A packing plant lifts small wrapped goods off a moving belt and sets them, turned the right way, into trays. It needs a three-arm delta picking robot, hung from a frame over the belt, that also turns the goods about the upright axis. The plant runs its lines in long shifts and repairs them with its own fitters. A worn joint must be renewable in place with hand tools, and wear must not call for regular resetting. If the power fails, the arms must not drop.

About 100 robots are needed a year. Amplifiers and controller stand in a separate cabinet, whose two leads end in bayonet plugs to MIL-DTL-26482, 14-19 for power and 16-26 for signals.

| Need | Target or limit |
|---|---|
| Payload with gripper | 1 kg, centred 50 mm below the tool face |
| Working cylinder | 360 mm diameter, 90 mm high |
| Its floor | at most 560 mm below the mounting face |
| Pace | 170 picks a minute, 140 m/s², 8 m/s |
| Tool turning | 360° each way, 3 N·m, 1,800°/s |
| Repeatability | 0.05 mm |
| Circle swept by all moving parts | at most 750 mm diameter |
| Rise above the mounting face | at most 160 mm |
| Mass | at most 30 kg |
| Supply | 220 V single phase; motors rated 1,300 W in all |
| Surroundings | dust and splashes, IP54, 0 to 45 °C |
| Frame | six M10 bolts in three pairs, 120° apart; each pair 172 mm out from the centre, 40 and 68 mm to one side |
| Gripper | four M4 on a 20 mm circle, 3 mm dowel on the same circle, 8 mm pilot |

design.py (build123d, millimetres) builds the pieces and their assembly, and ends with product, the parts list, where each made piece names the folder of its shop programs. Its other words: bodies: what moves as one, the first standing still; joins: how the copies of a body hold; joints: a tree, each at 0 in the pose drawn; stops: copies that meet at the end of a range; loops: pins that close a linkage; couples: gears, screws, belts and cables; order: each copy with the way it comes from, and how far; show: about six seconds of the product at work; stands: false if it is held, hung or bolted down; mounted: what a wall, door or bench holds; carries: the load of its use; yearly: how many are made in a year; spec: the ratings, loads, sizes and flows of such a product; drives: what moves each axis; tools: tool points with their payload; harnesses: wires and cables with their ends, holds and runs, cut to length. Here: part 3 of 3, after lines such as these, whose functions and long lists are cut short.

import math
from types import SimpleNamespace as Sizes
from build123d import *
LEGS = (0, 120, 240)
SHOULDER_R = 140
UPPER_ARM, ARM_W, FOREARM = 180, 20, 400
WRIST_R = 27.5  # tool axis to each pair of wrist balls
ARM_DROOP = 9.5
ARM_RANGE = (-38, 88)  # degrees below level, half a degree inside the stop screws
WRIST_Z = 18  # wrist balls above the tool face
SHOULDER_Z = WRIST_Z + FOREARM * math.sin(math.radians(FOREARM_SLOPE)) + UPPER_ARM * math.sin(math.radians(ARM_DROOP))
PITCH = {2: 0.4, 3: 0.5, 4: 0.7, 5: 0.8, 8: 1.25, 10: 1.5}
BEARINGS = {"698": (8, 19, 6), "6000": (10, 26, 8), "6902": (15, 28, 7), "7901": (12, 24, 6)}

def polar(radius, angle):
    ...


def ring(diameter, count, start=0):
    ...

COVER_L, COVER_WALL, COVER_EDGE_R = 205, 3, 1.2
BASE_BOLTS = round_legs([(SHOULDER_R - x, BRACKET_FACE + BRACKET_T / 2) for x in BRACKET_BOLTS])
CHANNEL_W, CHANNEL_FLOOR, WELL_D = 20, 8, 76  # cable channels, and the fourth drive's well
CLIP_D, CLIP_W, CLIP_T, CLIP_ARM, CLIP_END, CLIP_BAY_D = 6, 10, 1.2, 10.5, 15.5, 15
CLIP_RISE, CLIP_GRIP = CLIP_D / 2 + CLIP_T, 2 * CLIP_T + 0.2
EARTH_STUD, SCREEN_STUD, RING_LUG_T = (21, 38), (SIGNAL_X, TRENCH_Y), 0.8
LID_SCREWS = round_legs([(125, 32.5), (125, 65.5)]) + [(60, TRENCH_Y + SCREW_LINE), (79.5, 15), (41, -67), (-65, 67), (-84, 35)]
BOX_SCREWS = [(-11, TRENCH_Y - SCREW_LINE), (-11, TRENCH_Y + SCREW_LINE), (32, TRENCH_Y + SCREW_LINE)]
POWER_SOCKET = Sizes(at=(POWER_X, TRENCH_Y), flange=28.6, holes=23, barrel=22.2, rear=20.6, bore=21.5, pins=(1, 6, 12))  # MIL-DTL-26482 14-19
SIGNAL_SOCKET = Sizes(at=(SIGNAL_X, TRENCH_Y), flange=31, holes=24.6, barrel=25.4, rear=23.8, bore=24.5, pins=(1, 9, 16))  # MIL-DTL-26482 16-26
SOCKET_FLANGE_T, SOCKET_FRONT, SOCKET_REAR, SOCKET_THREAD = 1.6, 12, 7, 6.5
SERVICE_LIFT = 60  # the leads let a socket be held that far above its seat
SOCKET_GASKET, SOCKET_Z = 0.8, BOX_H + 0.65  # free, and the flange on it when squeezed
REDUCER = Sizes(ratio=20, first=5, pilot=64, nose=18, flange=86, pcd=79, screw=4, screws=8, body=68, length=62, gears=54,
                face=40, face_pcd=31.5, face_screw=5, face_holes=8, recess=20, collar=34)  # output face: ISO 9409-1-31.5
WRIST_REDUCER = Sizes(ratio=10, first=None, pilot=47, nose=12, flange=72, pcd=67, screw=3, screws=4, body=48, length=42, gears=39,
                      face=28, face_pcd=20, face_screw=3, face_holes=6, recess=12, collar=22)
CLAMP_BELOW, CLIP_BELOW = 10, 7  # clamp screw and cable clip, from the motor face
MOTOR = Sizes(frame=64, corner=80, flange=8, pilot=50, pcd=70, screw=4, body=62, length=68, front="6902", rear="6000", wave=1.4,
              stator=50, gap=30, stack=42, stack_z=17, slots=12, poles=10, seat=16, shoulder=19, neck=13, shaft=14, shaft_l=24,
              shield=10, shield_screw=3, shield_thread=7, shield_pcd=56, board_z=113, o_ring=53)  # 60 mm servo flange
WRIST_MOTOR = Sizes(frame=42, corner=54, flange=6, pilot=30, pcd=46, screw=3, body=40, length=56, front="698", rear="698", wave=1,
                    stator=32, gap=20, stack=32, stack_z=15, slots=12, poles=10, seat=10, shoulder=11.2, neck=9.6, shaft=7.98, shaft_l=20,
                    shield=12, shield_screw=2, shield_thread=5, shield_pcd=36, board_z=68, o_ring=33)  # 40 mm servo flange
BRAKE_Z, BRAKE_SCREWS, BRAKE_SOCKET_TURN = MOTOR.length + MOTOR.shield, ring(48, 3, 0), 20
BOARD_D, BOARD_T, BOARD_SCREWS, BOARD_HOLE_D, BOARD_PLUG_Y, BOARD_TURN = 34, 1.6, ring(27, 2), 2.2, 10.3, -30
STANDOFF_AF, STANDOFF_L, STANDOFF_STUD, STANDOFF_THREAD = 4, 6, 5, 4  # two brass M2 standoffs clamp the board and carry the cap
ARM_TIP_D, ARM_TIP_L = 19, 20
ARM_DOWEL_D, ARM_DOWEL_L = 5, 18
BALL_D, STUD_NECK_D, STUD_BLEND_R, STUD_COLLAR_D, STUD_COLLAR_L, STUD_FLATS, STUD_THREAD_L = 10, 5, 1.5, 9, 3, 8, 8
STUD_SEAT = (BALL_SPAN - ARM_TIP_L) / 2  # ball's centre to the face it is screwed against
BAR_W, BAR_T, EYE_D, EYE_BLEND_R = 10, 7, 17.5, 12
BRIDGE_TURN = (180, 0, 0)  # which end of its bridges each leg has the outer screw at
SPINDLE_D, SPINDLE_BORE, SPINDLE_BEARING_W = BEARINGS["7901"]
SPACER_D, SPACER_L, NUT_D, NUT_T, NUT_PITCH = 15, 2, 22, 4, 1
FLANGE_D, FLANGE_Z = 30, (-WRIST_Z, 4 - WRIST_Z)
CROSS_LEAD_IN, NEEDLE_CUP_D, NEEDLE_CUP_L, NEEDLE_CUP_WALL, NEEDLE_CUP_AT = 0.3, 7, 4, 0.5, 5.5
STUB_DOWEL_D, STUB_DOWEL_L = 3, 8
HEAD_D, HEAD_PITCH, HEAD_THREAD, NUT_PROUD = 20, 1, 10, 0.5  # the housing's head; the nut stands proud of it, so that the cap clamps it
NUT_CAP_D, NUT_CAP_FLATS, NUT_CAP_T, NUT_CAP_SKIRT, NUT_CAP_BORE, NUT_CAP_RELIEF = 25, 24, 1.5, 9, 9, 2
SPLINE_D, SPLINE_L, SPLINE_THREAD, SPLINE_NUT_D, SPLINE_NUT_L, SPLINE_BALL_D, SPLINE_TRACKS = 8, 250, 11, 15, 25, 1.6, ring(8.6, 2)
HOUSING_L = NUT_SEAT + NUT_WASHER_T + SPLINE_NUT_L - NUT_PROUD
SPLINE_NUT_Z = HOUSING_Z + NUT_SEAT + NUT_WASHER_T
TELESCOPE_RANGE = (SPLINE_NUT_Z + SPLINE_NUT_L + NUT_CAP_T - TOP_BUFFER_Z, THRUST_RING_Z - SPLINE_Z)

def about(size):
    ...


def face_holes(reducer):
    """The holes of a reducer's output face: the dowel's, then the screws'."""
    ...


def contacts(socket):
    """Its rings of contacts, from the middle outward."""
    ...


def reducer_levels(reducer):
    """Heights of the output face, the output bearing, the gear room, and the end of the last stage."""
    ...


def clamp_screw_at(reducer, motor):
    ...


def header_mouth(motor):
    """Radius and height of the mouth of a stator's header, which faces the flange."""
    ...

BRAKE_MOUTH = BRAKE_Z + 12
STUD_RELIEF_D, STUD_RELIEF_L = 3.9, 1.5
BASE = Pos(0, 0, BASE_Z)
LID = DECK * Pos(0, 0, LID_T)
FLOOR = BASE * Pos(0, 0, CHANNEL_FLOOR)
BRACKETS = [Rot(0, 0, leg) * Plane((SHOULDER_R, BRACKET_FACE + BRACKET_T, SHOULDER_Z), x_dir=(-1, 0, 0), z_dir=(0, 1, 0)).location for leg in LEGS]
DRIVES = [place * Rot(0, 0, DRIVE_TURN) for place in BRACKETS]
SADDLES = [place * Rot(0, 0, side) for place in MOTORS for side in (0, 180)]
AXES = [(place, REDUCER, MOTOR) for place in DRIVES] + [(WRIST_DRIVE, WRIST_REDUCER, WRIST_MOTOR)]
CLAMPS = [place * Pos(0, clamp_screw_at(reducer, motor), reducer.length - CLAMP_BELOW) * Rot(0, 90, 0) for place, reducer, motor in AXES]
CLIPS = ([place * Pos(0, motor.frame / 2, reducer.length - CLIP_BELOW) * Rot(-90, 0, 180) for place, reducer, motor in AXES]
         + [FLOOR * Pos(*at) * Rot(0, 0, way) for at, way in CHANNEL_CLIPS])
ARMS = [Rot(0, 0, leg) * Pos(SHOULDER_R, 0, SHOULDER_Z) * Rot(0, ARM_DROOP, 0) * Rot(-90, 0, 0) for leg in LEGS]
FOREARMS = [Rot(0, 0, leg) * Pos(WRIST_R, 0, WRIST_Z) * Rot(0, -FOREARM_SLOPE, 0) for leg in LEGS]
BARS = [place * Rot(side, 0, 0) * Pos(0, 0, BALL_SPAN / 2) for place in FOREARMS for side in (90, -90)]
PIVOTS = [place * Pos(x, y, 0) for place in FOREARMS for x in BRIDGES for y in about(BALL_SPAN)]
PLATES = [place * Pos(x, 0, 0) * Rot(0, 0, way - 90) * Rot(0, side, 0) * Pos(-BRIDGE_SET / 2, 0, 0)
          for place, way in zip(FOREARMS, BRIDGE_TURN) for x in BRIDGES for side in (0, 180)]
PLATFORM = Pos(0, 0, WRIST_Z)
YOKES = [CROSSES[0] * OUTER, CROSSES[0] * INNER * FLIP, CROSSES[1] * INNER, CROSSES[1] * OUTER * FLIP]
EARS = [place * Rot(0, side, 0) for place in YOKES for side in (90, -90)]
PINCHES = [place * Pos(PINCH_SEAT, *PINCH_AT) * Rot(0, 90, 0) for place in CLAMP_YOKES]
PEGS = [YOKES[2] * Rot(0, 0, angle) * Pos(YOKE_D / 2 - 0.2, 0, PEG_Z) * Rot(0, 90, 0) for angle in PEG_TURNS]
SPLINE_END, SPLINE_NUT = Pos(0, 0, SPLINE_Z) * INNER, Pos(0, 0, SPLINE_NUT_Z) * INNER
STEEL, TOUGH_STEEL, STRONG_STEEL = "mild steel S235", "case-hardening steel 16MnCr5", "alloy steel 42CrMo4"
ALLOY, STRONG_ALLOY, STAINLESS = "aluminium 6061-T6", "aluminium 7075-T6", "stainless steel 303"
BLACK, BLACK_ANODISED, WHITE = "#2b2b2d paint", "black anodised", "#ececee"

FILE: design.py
MADE = {
    "Channel lid": ("steel DC01", "blackened steel"), "Bracket": (STEEL, BLACK), "Connector box": (ALLOY, "aluminium"),
    "Drive cover": ("aluminium A356", f"{WHITE} paint"), "Top cover": ("PC-ABS V0", f"{WHITE} plastic"), "Heat saddle": (ALLOY, "aluminium"),
    "Encoder cap": ("PA12", "black plastic"),
    "Cover gasket": ("foam", "black foam"), "Duct gasket": ("foam", "black foam"), "Top gasket": ("foam", "black foam"),
    "Lid gasket": ("foam", "black foam"), "Box gasket": ("foam", "black foam"),
    "Motor housing": (ALLOY, BLACK_ANODISED), "Wrist motor housing": (ALLOY, BLACK_ANODISED),
    "End shield": ("steel C45", "blackened steel"), "Wrist end shield": (ALLOY, "aluminium"), "Encoder carrier": (ALLOY, "aluminium"),
    "Motor shaft": (STAINLESS, "stainless steel"), "Wrist motor shaft": (STAINLESS, "stainless steel"), "Encoder board": ("FR4", "green"),
    "Upper arm": (STRONG_ALLOY, "aluminium"), "Hub disc": (ALLOY, "aluminium"), "Forearm bar": (STRONG_ALLOY, "aluminium"),
    "Ball stud": (STRONG_STEEL, "chrome"), "Ball cup": ("acetal (POM)", "black plastic"),
    "Bridge plate": (STRONG_ALLOY, "aluminium"), "Bridge pin": ("brass C360", "brass"),
    "Platform": (STRONG_ALLOY, "aluminium"), "Tool spindle": (STRONG_STEEL, "chrome"), "Spindle spacer": (STAINLESS, "stainless steel"),
    "Yoke": (TOUGH_STEEL, "zinc steel"), "Tube yoke": (TOUGH_STEEL, "zinc steel"), "Nut cap": (STRONG_ALLOY, BLACK_ANODISED),
    "Drive stub": (STRONG_STEEL, "chrome"), "Cross": (STRONG_STEEL, "blackened steel"), "End washer": ("brass C360", "brass"),
    "Nut housing": (STRONG_ALLOY, BLACK_ANODISED), "Tube sleeve": (STRONG_ALLOY, BLACK_ANODISED), "Base": (STEEL, BLACK),
}
STANDARD = {
    "Lid screw": "ISO10642 M3x8", "Top cover screw": "ISO4762 M4x12", "Box screw": "ISO4762 M3x30",
    "Socket screw": "ISO7380 M3x8",  # low heads: the plugs' coupling rings come within 2.2 of the flanges
    "Earth screw": "ISO4762 M4x6", "Clip screw": "ISO4762 M4x8", "Bracket dowel": "ISO2338 6x16", "Bracket bolt": "ISO4762 M8x20",
    "Stop screw": "ISO4762 M8x10", "Cover screw": "ISO4762 M5x25", "Screen screw": "ISO4762 M3x8", "Saddle screw": "ISO4762 M4x10",
    "Clamp screw": "ISO4762 M4x12", "Reducer screw": "ISO4762 M4x12", "Motor screw": "ISO4762 M4x16", "Shield screw": "ISO4762 M3x12",
    "Wrist clamp screw": "ISO4762 M3x8", "Wrist reducer screw": "ISO4762 M3x10", "Wrist motor screw": "ISO4762 M3x12", "Wrist shield screw": "ISO4762 M2x10",
    "Brake screw": "ISO4762 M3x35", "Encoder screw": "ISO4762 M2x6",
    "Arm dowel": f"ISO2338 {ARM_DOWEL_D}x{ARM_DOWEL_L}",  # class h8
    "Arm screw": "ISO4762 M5x12", "Disc screw": "ISO4762 M5x16", "Bridge washer": "ISO7089 M3", "Bridge screw": "ISO4762 M3x12",
    "Stub dowel": f"ISO2338 {STUB_DOWEL_D}h8x{STUB_DOWEL_L}",
    "Stub screw": "ISO4762 M3x10", "Pinch bolt": "ISO4762 M4x12", "Yoke set screw": "ISO4026 M3x5", "End screw": "ISO4762 M4x12",
}
# These carry a shoulder's reversing torque by friction: steel of class 12.9, the M5 tightened to 8.5 N m and the M4 to 4.3 N m
HIGH_TENSILE = ("Arm screw", "Reducer screw", "Clamp screw")


def bought(name, material, finish, grams, **more):
    return {"bought": name, "material": material, "finish": finish, "grams": grams, **more}


def thread(size, start, end, male=False, pitch=None):
    return {"male": male, "d": size, "pitch": pitch or PITCH[size], "from": list(start), "to": list(end)}


def wrist(name):
    return f"Wrist {name[0].lower()}{name[1:]}"


RING_GRAMS = {"698": dict(outer=5.5, inner=2), "6000": dict(outer=14, inner=5), "6902": dict(outer=12, inner=5)}


def motor_bearing(name, which):
    """Clearance C3 leaves play when the pressed stainless shaft is hot; the shields keep the grease from the brake."""
    bore, outside, width = BEARINGS[name]
    return bought(f"deep groove ball bearing {name}-2Z C3, {bore} x {outside} x {width}, grease for 150 C", "bearing steel 100Cr6", "steel", RING_GRAMS[name][which])


def drive_pieces(reducer, motor, gearbox, kit, grams):
    """The bought pieces of one size of drive."""
    top, face, clamp, side = reducer.length, reducer_levels(reducer)[0], clamp_screw_at(reducer, motor), motor.frame / 2
    case_threads = [thread(motor.screw, (x, y, top), (x, y, top - 11)) for x, y in ring(motor.pcd, 4, 45)] + [
        thread(8, (side, clamp, top - CLAMP_BELOW), (side - 7, clamp, top - CLAMP_BELOW), pitch=1),
        thread(4, (-CLIP_ARM, side, top - CLIP_BELOW), (-CLIP_ARM, side - 6.5, top - CLIP_BELOW))]
    return {
        "Reducer case": bought(gearbox, "steel", "blackened steel", grams.case, threads=case_threads),
        "Reducer seal": bought(gearbox, "rubber FKM", "black rubber", grams.seal),
        "Output bearing outer ring": bought(gearbox, "bearing steel 100Cr6", "steel", grams.ring),
        "Output bearing inner ring": bought(gearbox, "bearing steel 100Cr6", "steel", grams.ring),
        "Reducer output": bought(gearbox, "steel", "steel", grams.output,
                                 threads=[thread(reducer.face_screw, (x, y, face), (x, y, face + 8)) for x, y in face_holes(reducer)[1]]),
        "Reducer input": bought(gearbox, "steel", "steel", grams.input,
                                threads=[thread(motor.screw, (-0.5, clamp, top - CLAMP_BELOW), (-2.5 * motor.screw, clamp, top - CLAMP_BELOW))]),
        "Stator": bought(kit, "laminated silicon steel", "steel", grams.stator),
        "Windings": bought(kit, "copper, potted", "copper", grams.windings),
        "Rotor": bought(kit, "steel ring with neodymium magnets", "nickel", grams.rotor),
        "Motor O-ring": {"bought": f"ORING {motor.o_ring}x1.5"},
        **{f"{end} bearing {which} ring": motor_bearing(name, which) for end, name in (("Front", motor.front), ("Rear", motor.rear)) for which in ("outer", "inner")},
    }


GEARBOX = "planetary gearbox size 64, flange output, two stages, 20 to 1, 3 arcmin, 50 N m, 90 N m peak"
BRAKE = "spring-applied brake 1.3 N m, 24 V, 7 W to release, held at half voltage, bore 8, 56 x 27"
SPLINE = "ball spline 8 x 250, one end tapped M4, with keyed nut 15 x 25, light preload, 5.5 N m"
NEEDLE_CUP = "closed needle bearing for universal joints, 4 x 7 x 4, full row, greased, graded to its pin without play, 1.3 kN static"
SPINDLE_BEARING = "angular contact ball bearing 7901, 12 x 24 x 6, 25 degrees, sealed, ground for light preload back to back"
PIECES = {
    **{name: {"folder": name.lower().replace(" ", "_"), "material": material, "finish": finish} for name, (material, finish) in MADE.items()},
    **{name: {"bought": size, **({"finish": "stainless steel"} if name.endswith("screw") and name not in HIGH_TENSILE else {})} for name, size in STANDARD.items()},
    **drive_pieces(REDUCER, MOTOR, GEARBOX, "frameless servo motor 50 x 42, 220 V, 400 W, 2.8 A, 1.27 N m, 3.8 N m peak, 3000 rpm rated, 6000 rpm top, class F",
                   Sizes(case=1000, seal=5, ring=32, output=255, input=85, stator=410, windings=65, rotor=145)),
    **{wrist(name): piece for name, piece in drive_pieces(
        WRIST_REDUCER, WRIST_MOTOR, "planetary gearbox size 47, flange output, 10 to 1, 5 arcmin, 14 N m",
        "frameless servo motor 32 x 32, 220 V, 100 W, 1.1 A, 0.32 N m, 3000 rpm",
        Sizes(case=420, seal=3, ring=18, output=150, input=36, stator=128, windings=22, rotor=42)).items()},
    "Reducer carrier": bought(GEARBOX, "steel", "steel", 185),
    "Access plug": bought("screw plug M8x1 x 5, steel, hexagon socket 4, sealing coat", STEEL, "zinc steel", 4, threads=[thread(8, (0, 0, 0), (0, 0, -5), True, 1)]),
    "Brake body": bought(BRAKE, STEEL, "zinc steel", 250),
    "Brake plate": bought(BRAKE, STEEL, "steel", 51),
    "Brake disc": bought(BRAKE, "steel hub, aluminium disc with linings", "black linings", 25),
    "Brake key": bought("parallel key DIN6885 A 2 x 2 x 8, steel C45", "steel C45", "bright steel", 0.24),
    "Wave washer": bought("wave spring washer for bearing 6000, 25.6 x 21.4 x 0.3, 40 N", "spring steel", "bright steel", 0.4, flexible=True),
    "Wrist wave washer": bought("wave spring washer for bearing 698, 18.6 x 15.3 x 0.25, 25 N", "spring steel", "bright steel", 0.2, flexible=True),
    "Power socket": bought("bayonet flange socket MIL-DTL-26482 14-19, 19 crimp pins behind a sealing grommet, 600 V, 7.5 A", "aluminium", "nickel", 22),
    "Signal socket": bought("bayonet flange socket MIL-DTL-26482 16-26, 26 crimp pins behind a sealing grommet, 600 V, 7.5 A", "aluminium", "nickel", 28),
    "Power socket gasket": bought("flange gasket for MIL-DTL-26482 shell 14, 0.8 thick", "rubber CR", "black rubber", 0.4),
    "Signal socket gasket": bought("flange gasket for MIL-DTL-26482 shell 16, 0.8 thick", "rubber CR", "black rubber", 0.45),
    "Breather": bought("push-in breather plug with membrane, IP66, for a 16 hole, head 24", "TPE", "#9a9b9d plastic", 2),
    "Earth lock washer": bought("spring lock washer M4, DIN 127 B, 4.1 x 7.6 x 0.9", "spring steel", "zinc steel", 0.2),
    "Bridge lock washer": bought("spring lock washer M3, DIN 127 B, 3.1 x 6.2 x 0.8", "spring steel", "zinc steel", 0.12),
    "Encoder magnet": bought("neodymium disc magnet 6 x 2.5, N35SH, magnetised across its diameter, 150 C", "neodymium", "nickel", 0.53),
    "Encoder standoff": bought(f"male-female hexagon standoff M2 x {STANDOFF_L} + {STANDOFF_STUD}, {STANDOFF_AF} across flats, brass", "brass", "brass", 0.72,
                               threads=[thread(2, (0, 0, 0), (0, 0, -STANDOFF_STUD), True), thread(2, (0, 0, STANDOFF_L), (0, 0, STANDOFF_L - STANDOFF_THREAD))]),
    "Heat pad": bought("thermal gap pad 58 x 34 x 3, 3 W/m K, 30 Shore 00, one side tacky, one with a slip film", "silicone", "grey rubber", 16),
    "Cable clip": bought("heat-stabilised nylon P-clip 6 mm, 10 wide, M4, black, 125 C", "pa6", "black plastic", 0.65, flexible=True),
    "Pivot bush": bought("plastic flanged bush 6 x 7 x 4.5, flange 11 x 0.5", "bearing plastic", "black plastic", 0.1),
    "Needle cup": bought(NEEDLE_CUP, "case-hardened sheet steel", "steel", 0.45),
    "Needles": bought(NEEDLE_CUP, "bearing steel 100Cr6", "steel", 0.27),
    "Cross pin": bought("hardened and ground cylindrical roller 4 x 7, bearing steel", "hardened steel, 60 HRC", "ground steel", 0.68),
    "Spindle bearing outer ring": bought(SPINDLE_BEARING, "bearing steel 100Cr6", "steel", 8),
    "Spindle bearing inner ring": bought(SPINDLE_BEARING, "bearing steel 100Cr6", "steel", 3.5),
    "Circlip": bought("bore circlip DIN 472 24 x 1.2, groove 25.2 x 1.3", "spring steel", "blackened spring steel", 1.4, flexible=True),
    "Lock nut": bought("slotted lock nut DIN 981 KM1, M12 x 1", "steel", "blackened steel", 7, threads=[thread(SPINDLE_D, (0, 0, 0), (0, 0, NUT_T), pitch=NUT_PITCH)]),
    "Nut key": bought("parallel key DIN6885 A 2 x 2 x 8, steel C45", "steel C45", "bright steel", 0.24),
    "Top buffer": bought("polyurethane buffer washer 20 x 8.4 x 8, 90 Shore A", "TPU", "black rubber", 2.5),
    "Drop buffer": bought("compression spring 2.5 x 13.5 x 40, wire EN 10270-1 DH, 8 active coils, ends closed and ground, 37 N/mm", "spring steel", "bright steel", 13),
    "Thrust ring": bought("hardened support washer DIN 988 S 8 x 14 x 1.2", "spring steel", "bright steel", 0.9),
    "Nut washer": bought("small plain washer ISO 7092 M8, 8.4 x 15 x 1.6, 300 HV", "steel", "zinc steel", 1.5),
    "Spline shaft": bought(SPLINE, "hardened shaft steel", "steel", 95, threads=[thread(4, (0, 0, 0), (0, 0, SPLINE_THREAD))]),
    "Spline nut": bought(SPLINE, "bearing steel 100Cr6", "steel", 18),
    "Steel tube": bought("drawn precision tube 12 x 10 H9 x 170, stainless, blackened", "stainless steel 304", "blackened steel", 46),
}


def point(place, x=0, y=0, z=0):
    return [round(v, 4) for v in (place * Pos(x, y, z)).position]


def way(place, x=0, y=0, z=1):
    return [round(v, 6) for v in ((place * Pos(x, y, z)).position - place.position).normalized()]


PIECES["Ball stud"]["threads"] = [thread(5, (0, 0, -STUD_SEAT - STUD_RELIEF_L), (0, 0, -STUD_SEAT - STUD_THREAD_L), True)]
PIECES["Upper arm"]["threads"] = [thread(5, *[(UPPER_ARM, 0, z) for z in about(ARM_TIP_L)])]
PIECES["Platform"]["threads"] = [thread(5, *[point(Rot(0, 0, leg), WRIST_R, y) for y in about(ARM_TIP_L)]) for leg in LEGS]
PIECES["Nut housing"]["threads"] = [thread(HEAD_D, (0, 0, HOUSING_L), (0, 0, HOUSING_L - HEAD_THREAD), True, HEAD_PITCH)]
PIECES["Nut cap"]["threads"] = [thread(HEAD_D, (0, 0, -NUT_CAP_SKIRT), (0, 0, -NUT_CAP_RELIEF), pitch=HEAD_PITCH)]
PIECES["Yoke"]["set"] = PIECES["Tube yoke"]["set"] = True

# ================================================================ bodies, joins and joints
# Dowels, keys and bushes are pressed by their catalogue oversize, and drawn at nominal size
UP, DOWN = [0, 0, 1], [0, 0, -1]
BODIES, JOINS, JOINTS, LOOPS, COUPLES = {"frame": ["Base-1"]}, [], [], [], []


def batch(name, k, count):
    """The k-th lot of that many copies, counted from 0."""
    return [f"{name}-{k * count + n + 1}" for n in range(count)]


def one(name, k):
    return f"{name}-{k + 1}"


def of_drive(name, k, count=None):
    """A copy, or a lot of copies, of drive k; the fourth has pieces of its own."""
    names = batch(name, k, count or 1) if k < 3 else batch(wrist(name), 0, count or 1)
    return names if count else names[0]


def joint(name, kind, on, moves, at, axis, **more):
    JOINTS.append({"name": name, "type": kind, "on": on, "moves": moves, "at": at, "axis": axis, **more})


AXIS_NAMES = ["shoulder 1", "shoulder 2", "shoulder 3", "tool turn"]
for k, (name, (place, reducer, motor)) in enumerate(zip(AXIS_NAMES, AXES)):
    output, rotor = f"upper arm {k + 1}" if k < 3 else "drive yoke", f"rotor {k + 1}"
    BODIES[output] = [of_drive(piece, k) for piece in ("Reducer output", "Output bearing inner ring")]
    BODIES[rotor] = [one("Encoder magnet", k)] + [of_drive(piece, k) for piece in (
        "Motor shaft", "Rotor", "Front bearing inner ring", "Rear bearing inner ring", "Reducer input", "Clamp screw")]
    JOINS += [[of_drive(a, k), of_drive(b, k), how] for a, b, how in (
        ("Stator", "Motor housing", "glue"), ("Rotor", "Motor shaft", "glue"), ("Reducer input", "Motor shaft", "clamp"),
        ("Front bearing inner ring", "Motor shaft", "press"), ("Rear bearing inner ring", "Motor shaft", "press"),
        ("Front bearing outer ring", "Motor housing", "glue"))]
    JOINS += [[one("Encoder magnet", k), of_drive("Motor shaft", k), "glue"]]
    joint(name, "hinge", "frame", output, point(place), way(place), range=[limit - ARM_DROOP for limit in ARM_RANGE] if k < 3 else [-360, 360])
    joint(f"motor {k + 1}", "hinge", "frame", rotor, point(place), way(place))
    last_joint, last_gear = name, of_drive("Reducer output", k)
    if reducer.first:
        carrier = f"planet carrier {k + 1}"
        BODIES[carrier] = [one("Reducer carrier", k)]
        joint(carrier, "hinge", "frame", carrier, point(place), way(place))
        COUPLES.append({"follows": carrier, "drive": name, "ratio": reducer.ratio / reducer.first, "between": [*BODIES[carrier], last_gear], "unit": True})
        last_joint, last_gear = carrier, BODIES[carrier][0]
    COUPLES.append({"follows": f"motor {k + 1}", "drive": last_joint, "ratio": reducer.first or reducer.ratio,
                    "between": [of_drive("Reducer input", k), last_gear], "unit": True})

BODIES["platform"] = ["Platform-1", "Circlip-1", *batch("Spindle bearing outer ring", 0, 2)]
for k in range(3):
    BODIES[f"rotor {k + 1}"] += [one("Brake disc", k), one("Brake key", k)]
    BODIES[f"upper arm {k + 1}"] += [one(piece, k) for piece in ("Upper arm", "Arm dowel", "Hub disc", "Disc screw")] + batch("Arm screw", k, 7)
    JOINS += [[pad, saddle, "glue"] for pad, saddle in zip(batch("Heat pad", k, 2), batch("Heat saddle", k, 2))]
    JOINS += [[dowel, one("Bracket", k), "press"] for dowel in batch("Bracket dowel", k, 2)]
    JOINS += [[one(a, k), one(b, k), how] for a, b, how in (
        ("Arm dowel", "Upper arm", "press"), ("Brake key", "Motor shaft", "press"),
        ("Duct gasket", "Drive cover", "glue"), ("Cover gasket", "Bracket", "glue"))]

BAR_NAMES = [f"{k + 1}{side}" for k in range(3) for side in "ab"]
BRIDGE_FASTENERS = ("Bridge washer", "Bridge lock washer", "Bridge screw")
SWAY = 36  # each way; the rim of the workspace asks for 27


def bar_pivots(n):
    """The pivots of bar n, wrist end first."""
    return [n // 2 * 4 + n % 2 + 2 * end for end in range(2)]


for n, (label, place) in enumerate(zip(BAR_NAMES, BARS)):
    bar, arm = f"forearm {label}", f"upper arm {n // 2 + 1}"
    pressed = batch("Ball cup", n, 2) + [bush for pivot in bar_pivots(n) for bush in batch("Pivot bush", pivot, 2)]
    BODIES[bar] = [one("Forearm bar", n), *pressed]
    BODIES["platform"].append(one("Ball stud", 2 * n))
    BODIES[arm].append(one("Ball stud", 2 * n + 1))
    JOINS += [[piece, one("Forearm bar", n), "press"] for piece in pressed]
    swing = {"tilt": [-SWAY, SWAY], "lean": [-SWAY, SWAY], "turn": [-110, 110]}
    joint(f"elbow {label}", "ball", arm, bar, point(place, FOREARM), way(place), range=swing)
    if n == 0:
        joint(f"wrist {label}", "ball", bar, "platform", point(place), way(place), range=swing)
    else:
        LOOPS.append({"type": "ball", "between": [bar, "platform"], "at": point(place), "axis": way(place)})

for n in range(6):
    leg = n // 2 + 1
    bridge = f"{('wrist', 'elbow')[n % 2]} bridge {leg}"
    BODIES[bridge] = [name for piece in ("Bridge plate", "Bridge pin", *BRIDGE_FASTENERS) for name in batch(piece, n, 2)]
    JOINS += [[pin, plate, "press"] for pin, plate in zip(batch("Bridge pin", n, 2), batch("Bridge plate", n, 2))]
    joint(bridge, "hinge", f"forearm {leg}a", bridge, point(PIVOTS[2 * n]), way(PIVOTS[2 * n]), range=[-SWAY, SWAY])
    LOOPS += [{"between": [bridge, f"forearm {leg}b"], "at": point(PIVOTS[2 * n + 1], z=z), "axis": way(PIVOTS[2 * n + 1])} for z in about(BAR_W)]  # its two bushes

YOKE_BODIES = ["drive yoke", "spline shaft", "telescope tube", "tool spindle"]
YOKE_NAMES = ["Yoke-1", "Yoke-2", "Tube yoke-1", "Yoke-3"]
YOKE_SHAFTS = [("Drive stub-1", "clamp"), ("Spline shaft-1", "clamp"), ("Tube sleeve-1", "glue"), ("Tool spindle-1", "clamp")]
BODIES["drive yoke"] += ["Stub dowel-1", *batch("Stub screw", 0, 5), "Pinch bolt-1"]
BODIES["spline shaft"] = ["End washer-1", "End screw-1", "Top buffer-1", "Pinch bolt-2"]
BODIES["telescope tube"] = ["Spline nut-1", "Nut key-1", "Nut washer-1", "Nut cap-1", "Nut housing-1", "Drop buffer-1", "Thrust ring-1", "Steel tube-1",
                            *batch("Yoke set screw", 0, 2)]
BODIES["tool spindle"] = ["Spindle spacer-1", "Lock nut-1", *batch("Spindle bearing inner ring", 0, 2), "Pinch bolt-3"]
for n, (body, yoke, (shaft, how)) in enumerate(zip(YOKE_BODIES, YOKE_NAMES, YOKE_SHAFTS)):
    BODIES[body] += [shaft, yoke, *batch("Needle cup", n, 2)]
    JOINS += [[yoke, shaft, how]] + [[yoke, cup, hold] for cup in batch("Needle cup", n, 2) for hold in ("press", "stake")]
for n, body in enumerate(("upper cross", "lower cross")):
    BODIES[body] = [one("Cross", n), *batch("Cross pin", n, 4), *batch("Needles", n, 4)]
    JOINS += [[pin, one("Cross", n), "press"] for pin in batch("Cross pin", n, 4)]
JOINS += [["Steel tube-1", "Nut housing-1", "glue"], ["Steel tube-1", "Tube sleeve-1", "glue"],
          ["Nut key-1", "Spline nut-1", "press"], ["Top buffer-1", "Yoke-2", "glue"],
          *[[outer_ring, "Platform-1", "glue"] for outer_ring in batch("Spindle bearing outer ring", 0, 2)],
          *[[gasket, "Channel lid-1", "glue"] for gasket in ("Lid gasket-1", "Box gasket-1", "Top gasket-1")],
          ["Breather-1", "Channel lid-1", "snap"], ["Stub dowel-1", "Drive stub-1", "press"]]
BEND = [-42, 42]
joint("upper cross pitch", "hinge", "drive yoke", "upper cross", point(YOKES[0]), way(EARS[0]), range=BEND)
joint("upper cross roll", "hinge", "upper cross", "spline shaft", point(YOKES[1]), way(EARS[2]), range=BEND)
joint("telescope", "slide", "spline shaft", "telescope tube", [0, 0, SPLINE_NUT_Z], DOWN, range=list(TELESCOPE_RANGE))
joint("lower cross roll", "hinge", "telescope tube", "lower cross", point(YOKES[2]), way(EARS[4]), range=BEND)
joint("spindle", "hinge", "platform", "tool spindle", point(PLATFORM), UP)
LOOPS += [{"between": ["lower cross", "tool spindle"], "at": point(ear, z=NEEDLE_CUP_AT + NEEDLE_CUP_L / 2), "axis": way(ear)} for ear in EARS[6:]]
STOPS = [{"joint": "telescope", "at": end, "between": pair} for end, pair in zip(TELESCOPE_RANGE, (["Nut cap-1", "Top buffer-1"], ["Thrust ring-1", "End washer-1"]))]


# ================================================================ order of assembly
def put(names, direction=None, travel=40):
    step = {"put": [names] if isinstance(names, str) else names}
    return {**step, "from": direction, "travel": travel} if direction else step


def moves(*legs):
    return [[length * v for v in direction] for length, direction in legs]


def group(name, *steps):
    return {"group": name, "steps": list(steps)}


def drive_steps(k):
    """The reducer on its seat, then its motor, which is built aside."""
    place, reducer, motor = AXES[k]
    back, front = way(place), way(place, z=-1)

    def parts(*names):
        return [of_drive(name, k) for name in names]

    brake = [put(one("Brake key", k), way(place, 0, 1, 0), 10), put(parts("Brake body", "Brake plate", "Brake disc"), back),
             put(one("Encoder carrier", k), back), put(batch("Brake screw", k, 3), back)] if k < 3 else []
    gearbox = parts("Reducer case", "Reducer seal", "Output bearing outer ring", "Output bearing inner ring", "Reducer output", "Reducer input")
    return [
        group(f"rotor {k + 1}", put(parts("Motor shaft")), put(parts("Rotor"), back, 110),
              put(parts("Front bearing outer ring", "Front bearing inner ring"), front), put(parts("Rear bearing outer ring", "Rear bearing inner ring"), back, 60),
              put(one("Encoder magnet", k), back)),
        group(f"motor {k + 1}", put(parts("Motor housing")), put(parts("Stator", "Windings"), back, 70), put(f"@rotor {k + 1}", back, 110),
              put(parts("Wave washer"), back, 50), put(parts("End shield"), back, 60), put(of_drive("Shield screw", k, 4), back), *brake,
              put(one("Encoder board", k), back), put(batch("Encoder standoff", k, 2), back),
              put(one("Encoder cap", k), back), put(batch("Encoder screw", k, 2), back)),
        put(gearbox + (parts("Reducer carrier") if reducer.first else []), back), put(of_drive("Reducer screw", k, reducer.screws), back, 70),
        put(parts("Motor O-ring"), back), put(f"@motor {k + 1}", back), put(of_drive("Motor screw", k, 4), back, 130),
        put(parts("Clamp screw"), way(CLAMPS[k]), 45), put(one("Access plug", k), way(CLAMPS[k]), 15)]


def shoulder_steps(k):
    front = way(BRACKETS[k], z=-1)
    aside, fitted = drive_steps(k)[:2], drive_steps(k)[2:]
    aside.append(group(f"arm {k + 1}", put(one("Upper arm", k)), put(one("Arm dowel", k), way(ARMS[k]))))
    saddles = [put(names, way(SADDLES[n], 1, 0, 0)) for n in (2 * k, 2 * k + 1) for names in (one("Heat saddle", n), batch("Saddle screw", n, 2), one("Heat pad", n))]
    return [*aside, group(f"shoulder {k + 1}", put(one("Bracket", k)), put(batch("Bracket dowel", k, 2), UP), put(batch("Stop screw", k, 2), front),
                          put(one("Cover gasket", k), way(BRACKETS[k])), *fitted, *saddles,
                          put(f"@arm {k + 1}", front), put(batch("Arm screw", k, 7), front),
                          put(one("Hub disc", k), front), put(one("Disc screw", k), front),
                          *[put(one("Ball stud", 2 * n + 1), way(BARS[n])) for n in (2 * k, 2 * k + 1)]),
            put(f"@shoulder {k + 1}", DOWN), put(batch("Bracket bolt", k, 3), UP)]


def clip_steps(n):
    along_the_drive = moves((12, way(CLIPS[n])), (200, way(DRIVES[n]) if n < len(DRIVES) else UP))
    return [{"put": [one(piece, n)], "path": along_the_drive} for piece in ("Cable clip", "Clip screw")]


def cover_steps(k):
    front = way(BRACKETS[k], z=-1)
    return [group(f"cover {k + 1}", put(one("Drive cover", k)), put(one("Duct gasket", k), UP)),
            put(f"@cover {k + 1}", way(BRACKETS[k]), COVER_L), {"put": batch("Cover screw", k, 3), "path": moves((55, front), (400, DOWN))}]


def bridge_half(k):
    return group(f"bridge half {k + 1}", put(one("Bridge plate", k)), put(one("Bridge pin", k), way(PLATES[k], z=-1)))


def bar_group(n):
    """One bar of each pair brings the inner halves of both bridges with it."""
    lower, upper = bar_pivots(n)
    inner_halves = bar_pivots(n - n % 2) if BRIDGE_TURN[n // 2] == 180 * (n % 2) else []
    return group(f"bar {BAR_NAMES[n]}", put(one("Forearm bar", n)), put(batch("Ball cup", n, 2), way(BARS[n], z=-1)),
                 *[put([one("Pivot bush", 2 * pivot + side) for pivot in (lower, upper)], way(PIVOTS[lower], z=1 - 2 * side)) for side in range(2)],
                 *[put(f"@bridge half {k + 1}", way(PLATES[k])) for k in inner_halves])


def bridge_steps(n):
    inner, outer = way(PLATES[2 * n]), way(PLATES[2 * n + 1])
    along, across = way(FOREARMS[n // 2], 1 - 2 * (n % 2), 0, 0), way(FOREARMS[n // 2], 0, -1, 0)
    between_the_legs = moves((13, inner), (120, along), (300, across))
    return [put(f"@bridge half {2 * n + 2}", outer),
            *[{"put": [one(piece, 2 * n)], "path": between_the_legs} for piece in BRIDGE_FASTENERS],
            *[put(one(piece, 2 * n + 1), outer) for piece in BRIDGE_FASTENERS]]


def forearm_steps(k):
    """Two bars are held on their four balls until the bridges are set."""
    pair = (2 * k, 2 * k + 1)
    return [*[bridge_half(4 * k + n) for n in range(4)], *[bar_group(n) for n in pair],
            *[put(f"@bar {BAR_NAMES[n]}", way(BARS[n]), 8) for n in pair], *[step for n in pair for step in bridge_steps(n)]]


def joint_group(name, n):
    """A universal joint, built under the bench press: a stepped mandrel sets each pin to depth, the cups close on the pins' ends, and the ears are staked over them."""
    steps = [put(one("Cross", n))]
    for k in (2 * n, 2 * n + 1):
        steps += [put(YOKE_NAMES[k], way(YOKES[k]), 20)]
        steps += [put([one(piece, ear) for piece in pieces], way(EARS[ear]), 10) for pieces in (["Cross pin"], ["Needle cup", "Needles"]) for ear in (2 * k, 2 * k + 1)]
    return group(name, *steps)


def pinch_step(n):
    return put(one("Pinch bolt", n), way(PINCHES[n]), 16)


ORDER = [
    put("Base-1"), *drive_steps(3), *clip_steps(3),
    group("stub", put("Drive stub-1"), put("Stub dowel-1", UP)), put("@stub", DOWN), put(batch("Stub screw", 0, 5), DOWN),
    *[step for k in range(3) for step in shoulder_steps(k)],
    put("Earth lock washer-1", UP), put("Earth screw-1", UP), put("Screen screw-1", UP),
    *[step for n in range(len(CLIPS)) if n != 3 for step in clip_steps(n)],
    group("lid", put("Channel lid-1"), put("Lid gasket-1", DOWN), put(["Top gasket-1", "Box gasket-1"], UP), put("Breather-1", UP)),
    put("@lid", UP, 150), put(batch("Lid screw", 0, len(LID_SCREWS)), UP),  # the looms' ends come up through its windows
    put("Connector box-1", UP), put(batch("Box screw", 0, len(BOX_SCREWS)), UP),  # and stand 50 out of the box's bores
    *[put(f"{kind} socket{piece}-1", UP, SERVICE_LIFT) for kind in ("Power", "Signal") for piece in (" gasket", "")],  # pinned in the hand, then lowered
    put(batch("Socket screw", 0, 8), UP),
    put("Top cover-1", UP, 150), put(batch("Top cover screw", 0, 3), UP),
    group("platform", put("Platform-1"),
          *[put([one("Spindle bearing outer ring", n), one("Spindle bearing inner ring", n)], UP) for n in range(2)],
          put("Circlip-1", UP), put("Tool spindle-1", DOWN), put("Spindle spacer-1", UP), put("Lock nut-1", UP),
          *[put(one("Ball stud", 2 * n), way(place), 12) for n, place in enumerate(BARS)]),
    joint_group("upper joint", 0), joint_group("lower joint", 1),
    group("spline", put(["Spline shaft-1", "Spline nut-1"]), put("Nut key-1", way(SPLINE_NUT, 0, 1, 0), 10),
          *[put(name, DOWN, SPLINE_L) for name in ("Nut washer-1", "Drop buffer-1", "Thrust ring-1", "End washer-1", "End screw-1")]),
    group("telescope", put("Nut housing-1"), *[put(name, DOWN) for name in ("Steel tube-1", "Tube sleeve-1", "@lower joint")],
          *[put(one("Yoke set screw", n), way(place), 10) for n, place in enumerate(PEGS)], put("@spline", UP, SPLINE_L), put("Nut cap-1", UP),
          put("Top buffer-1", UP), put("@upper joint", UP), pinch_step(1)),  # clamped with its two inner yokes in phase
    put("@telescope", DOWN), pinch_step(0), put("@platform", DOWN), pinch_step(2),
    *[step for k in range(3) for step in cover_steps(k)],
    *[step for k in range(3) for step in forearm_steps(k)],
]


# ================================================================ wiring
# The controller stands in a cabinet of its own. The power socket carries all that is at mains potential, the signal socket all that isn't:
#   220 V, three phases from each of four servo amplifiers: 2.8 A (8.4 A peak) to each shoulder motor, 1.1 A (limited to 1.4) to the fourth, by the power socket
#   24 V from three brake outputs, each fused at 1 A: 0.3 A releases a shoulder brake, and after 0.2 s half the voltage holds it open with 1.8 W,
#     by the signal socket; without current the brakes hold
#   5 V from each amplifier's feedback port: 0.05 A to its encoder board, whose angle and temperature come back over RS-485, by the signal socket
#   3.6 V from the cabinet's lithium cell, by the signal socket: with the 5 V off, each board counts motor turns on 10 microamperes, so 2.6 Ah last seven years.
#     Once the signal lead has been unplugged, the axes are mastered on their gauge pins
#   earth: to each stator, and to a stud of its own in the base; lid, box, sockets, brackets and drive covers are bonded to the base by screws on bare seats,
#     and the earthed shells of the plugs meet before their contacts
#   screens: each encoder cable keeps its screen as far as the signal socket's room. There its drain wire goes to the screen stud, on bare metal
#     under the socket, whose shell carries the screen on to the cabinet. At the encoder the screen is cut back and sleeved
# All leads are AWG20 or AWG24, as the sockets' size 20 contacts and their grommets ask.
# The cabinet has the mains breaker. Each amplifier trips on overcurrent and on its motor's I2t; the robot stops when an encoder board reads 95 C.
# Heat: at 170 picks a minute a shoulder loses up to 49 W: 25 in the copper, 3 in the iron, 2 in the brake, 5 in the mesh and 14 in grease and seals.
# Saddles, cover, bracket and base shed them at 0.9 K/W, with none counted for the frame: in a room of 45 C the motor reaches 89 C and the gears 87 C.
# Rated torque and speed lose 77 W: 90 C and 85 C in a room of 20 C. The gearbox is good for 90 C, the windings for 155 C, the encoder's chips for 125 C.
# Stopping: the stop button and the guard switch, in two channels, give a stop of category 1 (IEC 60204-1). The amplifiers brake along the programmed path
#   with the full torque of a move, into their braking resistors, in 0.06 s from 8 m/s. After 0.15 s the safety relay's timed contacts cut the
#   brake outputs and the amplifiers' contactor. When the mains fail, a 24 V buffer holds controller, encoders and brakes for 0.5 s, and the same stop
#   runs on the shared DC link, which the braking charges. An amplifier that trips shorts its motor's phases and drops its brake at once.
SOCKET_BACK = LID * Pos(0, 0, SOCKET_Z - SOCKET_REAR)
PHASES = {"U": "red", "V": "white", "W": "black", "PE": "green-yellow"}
BRAKE_LEADS = {"BRAKE+": "brown", "BRAKE-": "blue"}
ENCODER_CORES = {"+5V": "red", "GND": "black", "SD+": "blue", "SD-": "white", "VBAT": "orange"}
CHANNEL_HOLDS = ([4], [5], [6, 7], [])  # the clips in the base that each axis passes
# Each axis's contacts in a socket's middle, inner ring and outer ring
POWER_CONTACTS = [([], [1], [1, 2, 3]), ([], [2], [4, 5, 6]), ([], [5], [10, 11, 0]), ([], [4], [7, 8, 9])]
SIGNAL_CONTACTS = [([], [1, 2, 3], [2, 3, 4, 5]), ([0], [4, 5], [6, 7, 8, 9]), ([], [7, 8, 0], [14, 15, 0, 1]), ([], [6], [10, 11, 12, 13])]

# Where the fitter leads the looms: up a cover's duct, along the base's channels, and in a loop under the power or the signal socket
DUCT_WAY = [(30, 26, 34), (28, 42, 23), (29, 57, 23)]
CHANNEL_WAYS, CHANNEL_BEND, CABLE_Z = [(98, 53), (-85, 60), (-4, -106)], (56, -14), CHANNEL_FLOOR + 4
# trunk: from the last clip to where the encoder cable's jacket ends; heading: its way there; lug: the way of its drain wire from the stud
SOCKET_WAYS = [
    Sizes(power=[(30, 70, 11), (2, 70, 13), (-5, 70, 21), (4, 70, 27), (24, 69, 26), (25, 68, 34)],
          trunk=[(22, 66, 11), (-14, 68, 11)], heading=180, lug=15, signal=[(-40, 70, 18), (-46, 68, 24), (-36, 70, 28), (-20, 69, 27), (-19, 68, 35)]),
    Sizes(power=[(-48, 52, 11), (-30, 57, 16), (-12, 63, 15), (20, 63, 19), (26, 63, 24), (16, 64, 28), (-3, 65, 28), (-2, 66, 35)],
          trunk=[(-56, 54, 11)], heading=15, lug=210, signal=[(-40, 64, 19), (-20, 65, 19), (-18, 65, 26), (-30, 65, 28), (-46, 64, 29)]),
    Sizes(power=[(61, 40, 14), (40, 58, 15), (18, 58, 19), (-5, 59, 21), (4, 60, 27), (25, 60, 27), (26, 60, 34)],
          trunk=[(64, 43, 12), (42, 62, 11), (-14, 59, 11)], heading=180, lug=335, signal=[(-38, 60, 19), (-46, 60, 23), (-36, 60, 28), (-19, 60, 27), (-18, 61, 35)]),
    Sizes(power=[(-8, 27, 23), (3, 40, 14), (11, 54, 15), (25, 60, 22), (22, 56, 27), (-3, 57, 26), (-4, 58, 38), (3, 56, 33)],
          trunk=[(-16, 28, 20), (-27, 48, 12)], heading=118, lug=285, signal=[(-27, 55, 18), (-19, 58, 23), (-28, 55, 27), (-44, 56, 27), (-46, 58, 34)])]
SHOULDER_LEADS = dict(motor=55, tail=28, encoder=122, brake=95)
FREE_LENGTHS = [Sizes(**SHOULDER_LEADS, duct=125, power=135, trunk=75, drain=22), Sizes(**SHOULDER_LEADS, duct=110, power=150, trunk=9, drain=10),
                Sizes(**SHOULDER_LEADS, duct=115, channel=129, power=145, trunk=98, drain=22), Sizes(motor=43, tail=25, encoder=67, power=140, trunk=48, drain=25)]
CORE_LENGTH = 110
LAID_AFTER = one("Bracket bolt", len(BASE_BOLTS) - 1)


def socket_end(copy, socket, taken):
    """Crimped pins, pushed into the socket's back."""
    pins = [point(SOCKET_BACK * Pos(*socket.at), *places[n]) for places, numbers in zip(contacts(socket), taken) for n in numbers]
    return {"on": copy, "by": "ferrule", "at": [sum(values) / len(pins) for values in zip(*pins)], "out": DOWN, "pins": {str(n + 1): at for n, at in enumerate(pins[::-1])}}


def plug_end(copy, kind, place, radius, mouth):
    return {"on": copy, "by": kind, "at": point(place, 0, radius, mouth), "out": way(place, z=-1), "row": way(place, 1, 0, 0)}

def axis_harness(k):
    place, reducer, motor = AXES[k]
    servo, (radius, mouth), lengths = place * Pos(0, 0, reducer.length), header_mouth(motor), FREE_LENGTHS[k]
    ends = {"motor": plug_end(of_drive("Windings", k), "Micro-Fit 2x2", servo, radius, mouth), "encoder": {"board": one("Encoder board", k), "ref": "J1"},
            "power": socket_end("Power socket-1", POWER_SOCKET, POWER_CONTACTS[k]), "signal": socket_end("Signal socket-1", SIGNAL_SOCKET, SIGNAL_CONTACTS[k])}
    holds = {f"clip {n + 1}": {"by": one("Cable clip", n), "after": one("Clip screw", n), "at": point(CLIPS[n], z=CLIP_RISE), "along": way(CLIPS[n], 0, 1, 0)}
             for n in (k, *CHANNEL_HOLDS[k])}
    first, *further = holds
    last = list(holds)[-1]
    tail, beside_motor = (point(servo * Rot(0, 0, BOARD_TURN), 0, 35 if k < 3 else 29, z) for z in (motor.board_z - 12, mouth - 10))
    ends["tail"] = {"by": "strip", "at": tail, "along": way(servo)}
    runs = [["motor", lengths.motor, first], ["encoder", lengths.tail, "tail"], ["tail", lengths.encoder, beside_motor, first]]
    wires = [[net if net == "PE" else f"{net}{k + 1}", f"power.{n + 1}", f"motor.{n + 1}", f"AWG20 PTFE 600 V {colour}", 0 if net == "PE" else 2.8 if k < 3 else 1.1]
             for n, (net, colour) in enumerate(PHASES.items())]
    if k < 3:
        brake_side = servo * Rot(0, 0, BRAKE_SOCKET_TURN)
        ends["brake"] = plug_end(one("Brake body", k), "Micro-Fit 2", brake_side, radius, BRAKE_MOUTH)
        wires += [[f"{net}{k + 1}", f"signal.{len(ENCODER_CORES) + n + 1}", f"brake.{n + 1}", f"AWG24 PTFE 600 V {colour}", 0.3]
                  for n, (net, colour) in enumerate(BRAKE_LEADS.items())]
        runs += [["brake", lengths.brake, point(brake_side, 0, radius - 1, mouth - 10), first],
                 {"via": [first, lengths.duct, *[point(BRACKETS[k], *at) for at in DUCT_WAY], point(BASE, *CHANNEL_WAYS[k], CABLE_Z), further[0]], "cover": "braid"}]
    if len(further) > 1:
        runs.append([further[0], lengths.channel, point(BASE, *CHANNEL_BEND, CABLE_Z), further[1]])
    ways = SOCKET_WAYS[k]
    power, (*trunk, jacket_end), signal = ([point(BASE, *at) for at in points] for points in (ways.power, ways.trunk, ways.signal))
    ends["jacket"] = {"by": "strip", "at": jacket_end, "along": [*polar(1, ways.heading), 0]}
    ends["screen"] = {"on": "Screen screw-1", "after": "Screen screw-1", "by": "ring M3", "at": point(FLOOR, *SCREEN_STUD, k * RING_LUG_T),
                      "out": [*polar(1, ways.lug), 0], "row": UP}
    runs += [[last, lengths.power, *power, "power"], [last, lengths.trunk, *trunk, "jacket"],
             ["jacket", CORE_LENGTH, *signal, "signal"], ["jacket", lengths.drain, "screen"]]
    cores = [[net, str(n + 1), str(n + 1), colour, 0.05] for n, (net, colour) in enumerate(ENCODER_CORES.items())]
    wires += [[net, f"{plug}.{pin}", f"{stripped}.{pin}", f"AWG24 PTFE 600 V {colour}", amps]
              for plug, stripped in (("signal", "jacket"), ("encoder", "tail")) for net, pin, _, colour, amps in cores]
    wires.append(["SCREEN", f"jacket.{len(cores) + 1}", "screen.1", "AWG24 PTFE 600 V grey"])
    return {"name": f"Axis {k + 1}", "after": LAID_AFTER, "ends": ends, "holds": holds, "runs": runs, "wires": wires,
            "cables": [{"kind": "5x0.21 screened cable with drain wire, twisted pairs, PTFE 600 V", "d": 3.9, "from": "jacket", "to": "tail", "cores": cores}]}


HARNESSES = [axis_harness(k) for k in range(4)] + [{
    "name": "Earth", "after": LAID_AFTER,
    "ends": {"socket": socket_end("Power socket-1", POWER_SOCKET, [[0]]),
             "stud": {"on": "Earth screw-1", "after": "Earth screw-1", "by": "ring M4", "at": point(FLOOR, *EARTH_STUD), "out": [0, 1, 0], "row": UP}},
    "runs": [["socket", 105, *[point(BASE, *at) for at in ((-1, 62, 32), (12, 62, 24), (25, 63, 22), (12, 67, 21), (0, 66, 20), (19, 62, 19), (21, 54, 17))], "stud"]],
    "wires": [["PE", "socket.1", "stud.1", "AWG20 PTFE 600 V green-yellow"]]}]


# ================================================================ at work
def reach(x, y, drop, tool):
    """Axis values that bring the tool to x, y and that far below the pose."""
    move = {"tool turn": tool}
    for name, leg in zip(AXIS_NAMES, LEGS):
        out, side, _ = point(Rot(0, 0, -leg), x, y)
        out, down = out + WRIST_R - SHOULDER_R, SHOULDER_Z - WRIST_Z + drop
        span = math.hypot(out, down)
        spread = math.acos((UPPER_ARM ** 2 + span ** 2 + side ** 2 - FOREARM ** 2) / (2 * UPPER_ARM * span))
        move[name] = round(math.degrees(math.atan2(down, out) - spread) - ARM_DROOP, 1)
    return move


PICKS = [(-170, -40, 0), (170, 40, 180), (-60, 160, -180), (60, -160, 0)]  # x, y, tool angle
LIFT = 85

product = {
    "name": "Four-axis delta picking robot, 360 mm, 1 kg",
    "yearly": 100,
    "pieces": PIECES, "bodies": BODIES, "joins": JOINS, "joints": JOINTS, "stops": STOPS, "loops": LOOPS, "couples": COUPLES,
    "drives": [{"joint": name, "by": [one("Stator", k), one("Rotor", k)], "rated": 24, "peak": 72, "speed": 1800, "brake": True} for k, name in enumerate(AXIS_NAMES[:3])]
    + [{"joint": "tool turn", "by": ["Wrist stator-1", "Wrist rotor-1"], "rated": 3, "peak": 3.8, "speed": 1800, "brake": False}],  # the amplifier limits the peak
    "tools": [{"on": "Tool spindle-1", "at": point(PLATFORM, z=FLANGE_Z[0]), "payload_kg": 1}],
    "carries": [{"on": ["Tool spindle-1"], "newtons": 150}],  # 1 kg at 140 m/s2, and its weight
    "harnesses": HARNESSES,
    "order": ORDER,
    "show": [{"move": reach(x, y, drop, tool), "seconds": seconds} for x, y, tool in PICKS for drop, seconds in ((10, 0.8), (LIFT, 0.3), (10, 0.3))]
    + [{"move": reach(0, 0, 0, 0), "seconds": 0.6}],
    "stands": False, "mounted": ["Base-1"],
    "spec": {"grams": 25000, "volts": 220, "watts": 1300, "ip": 54, "mates": [["Tool spindle-1", "PCD 20"]],
             "loads": [{"joint": "tool turn", "newton_metres": 3.8}, {"on": "Tool spindle-1", "newtons": 140, "way": [1, 0, 0], "at": point(PLATFORM, z=FLANGE_Z[0] - 50)}]},
}
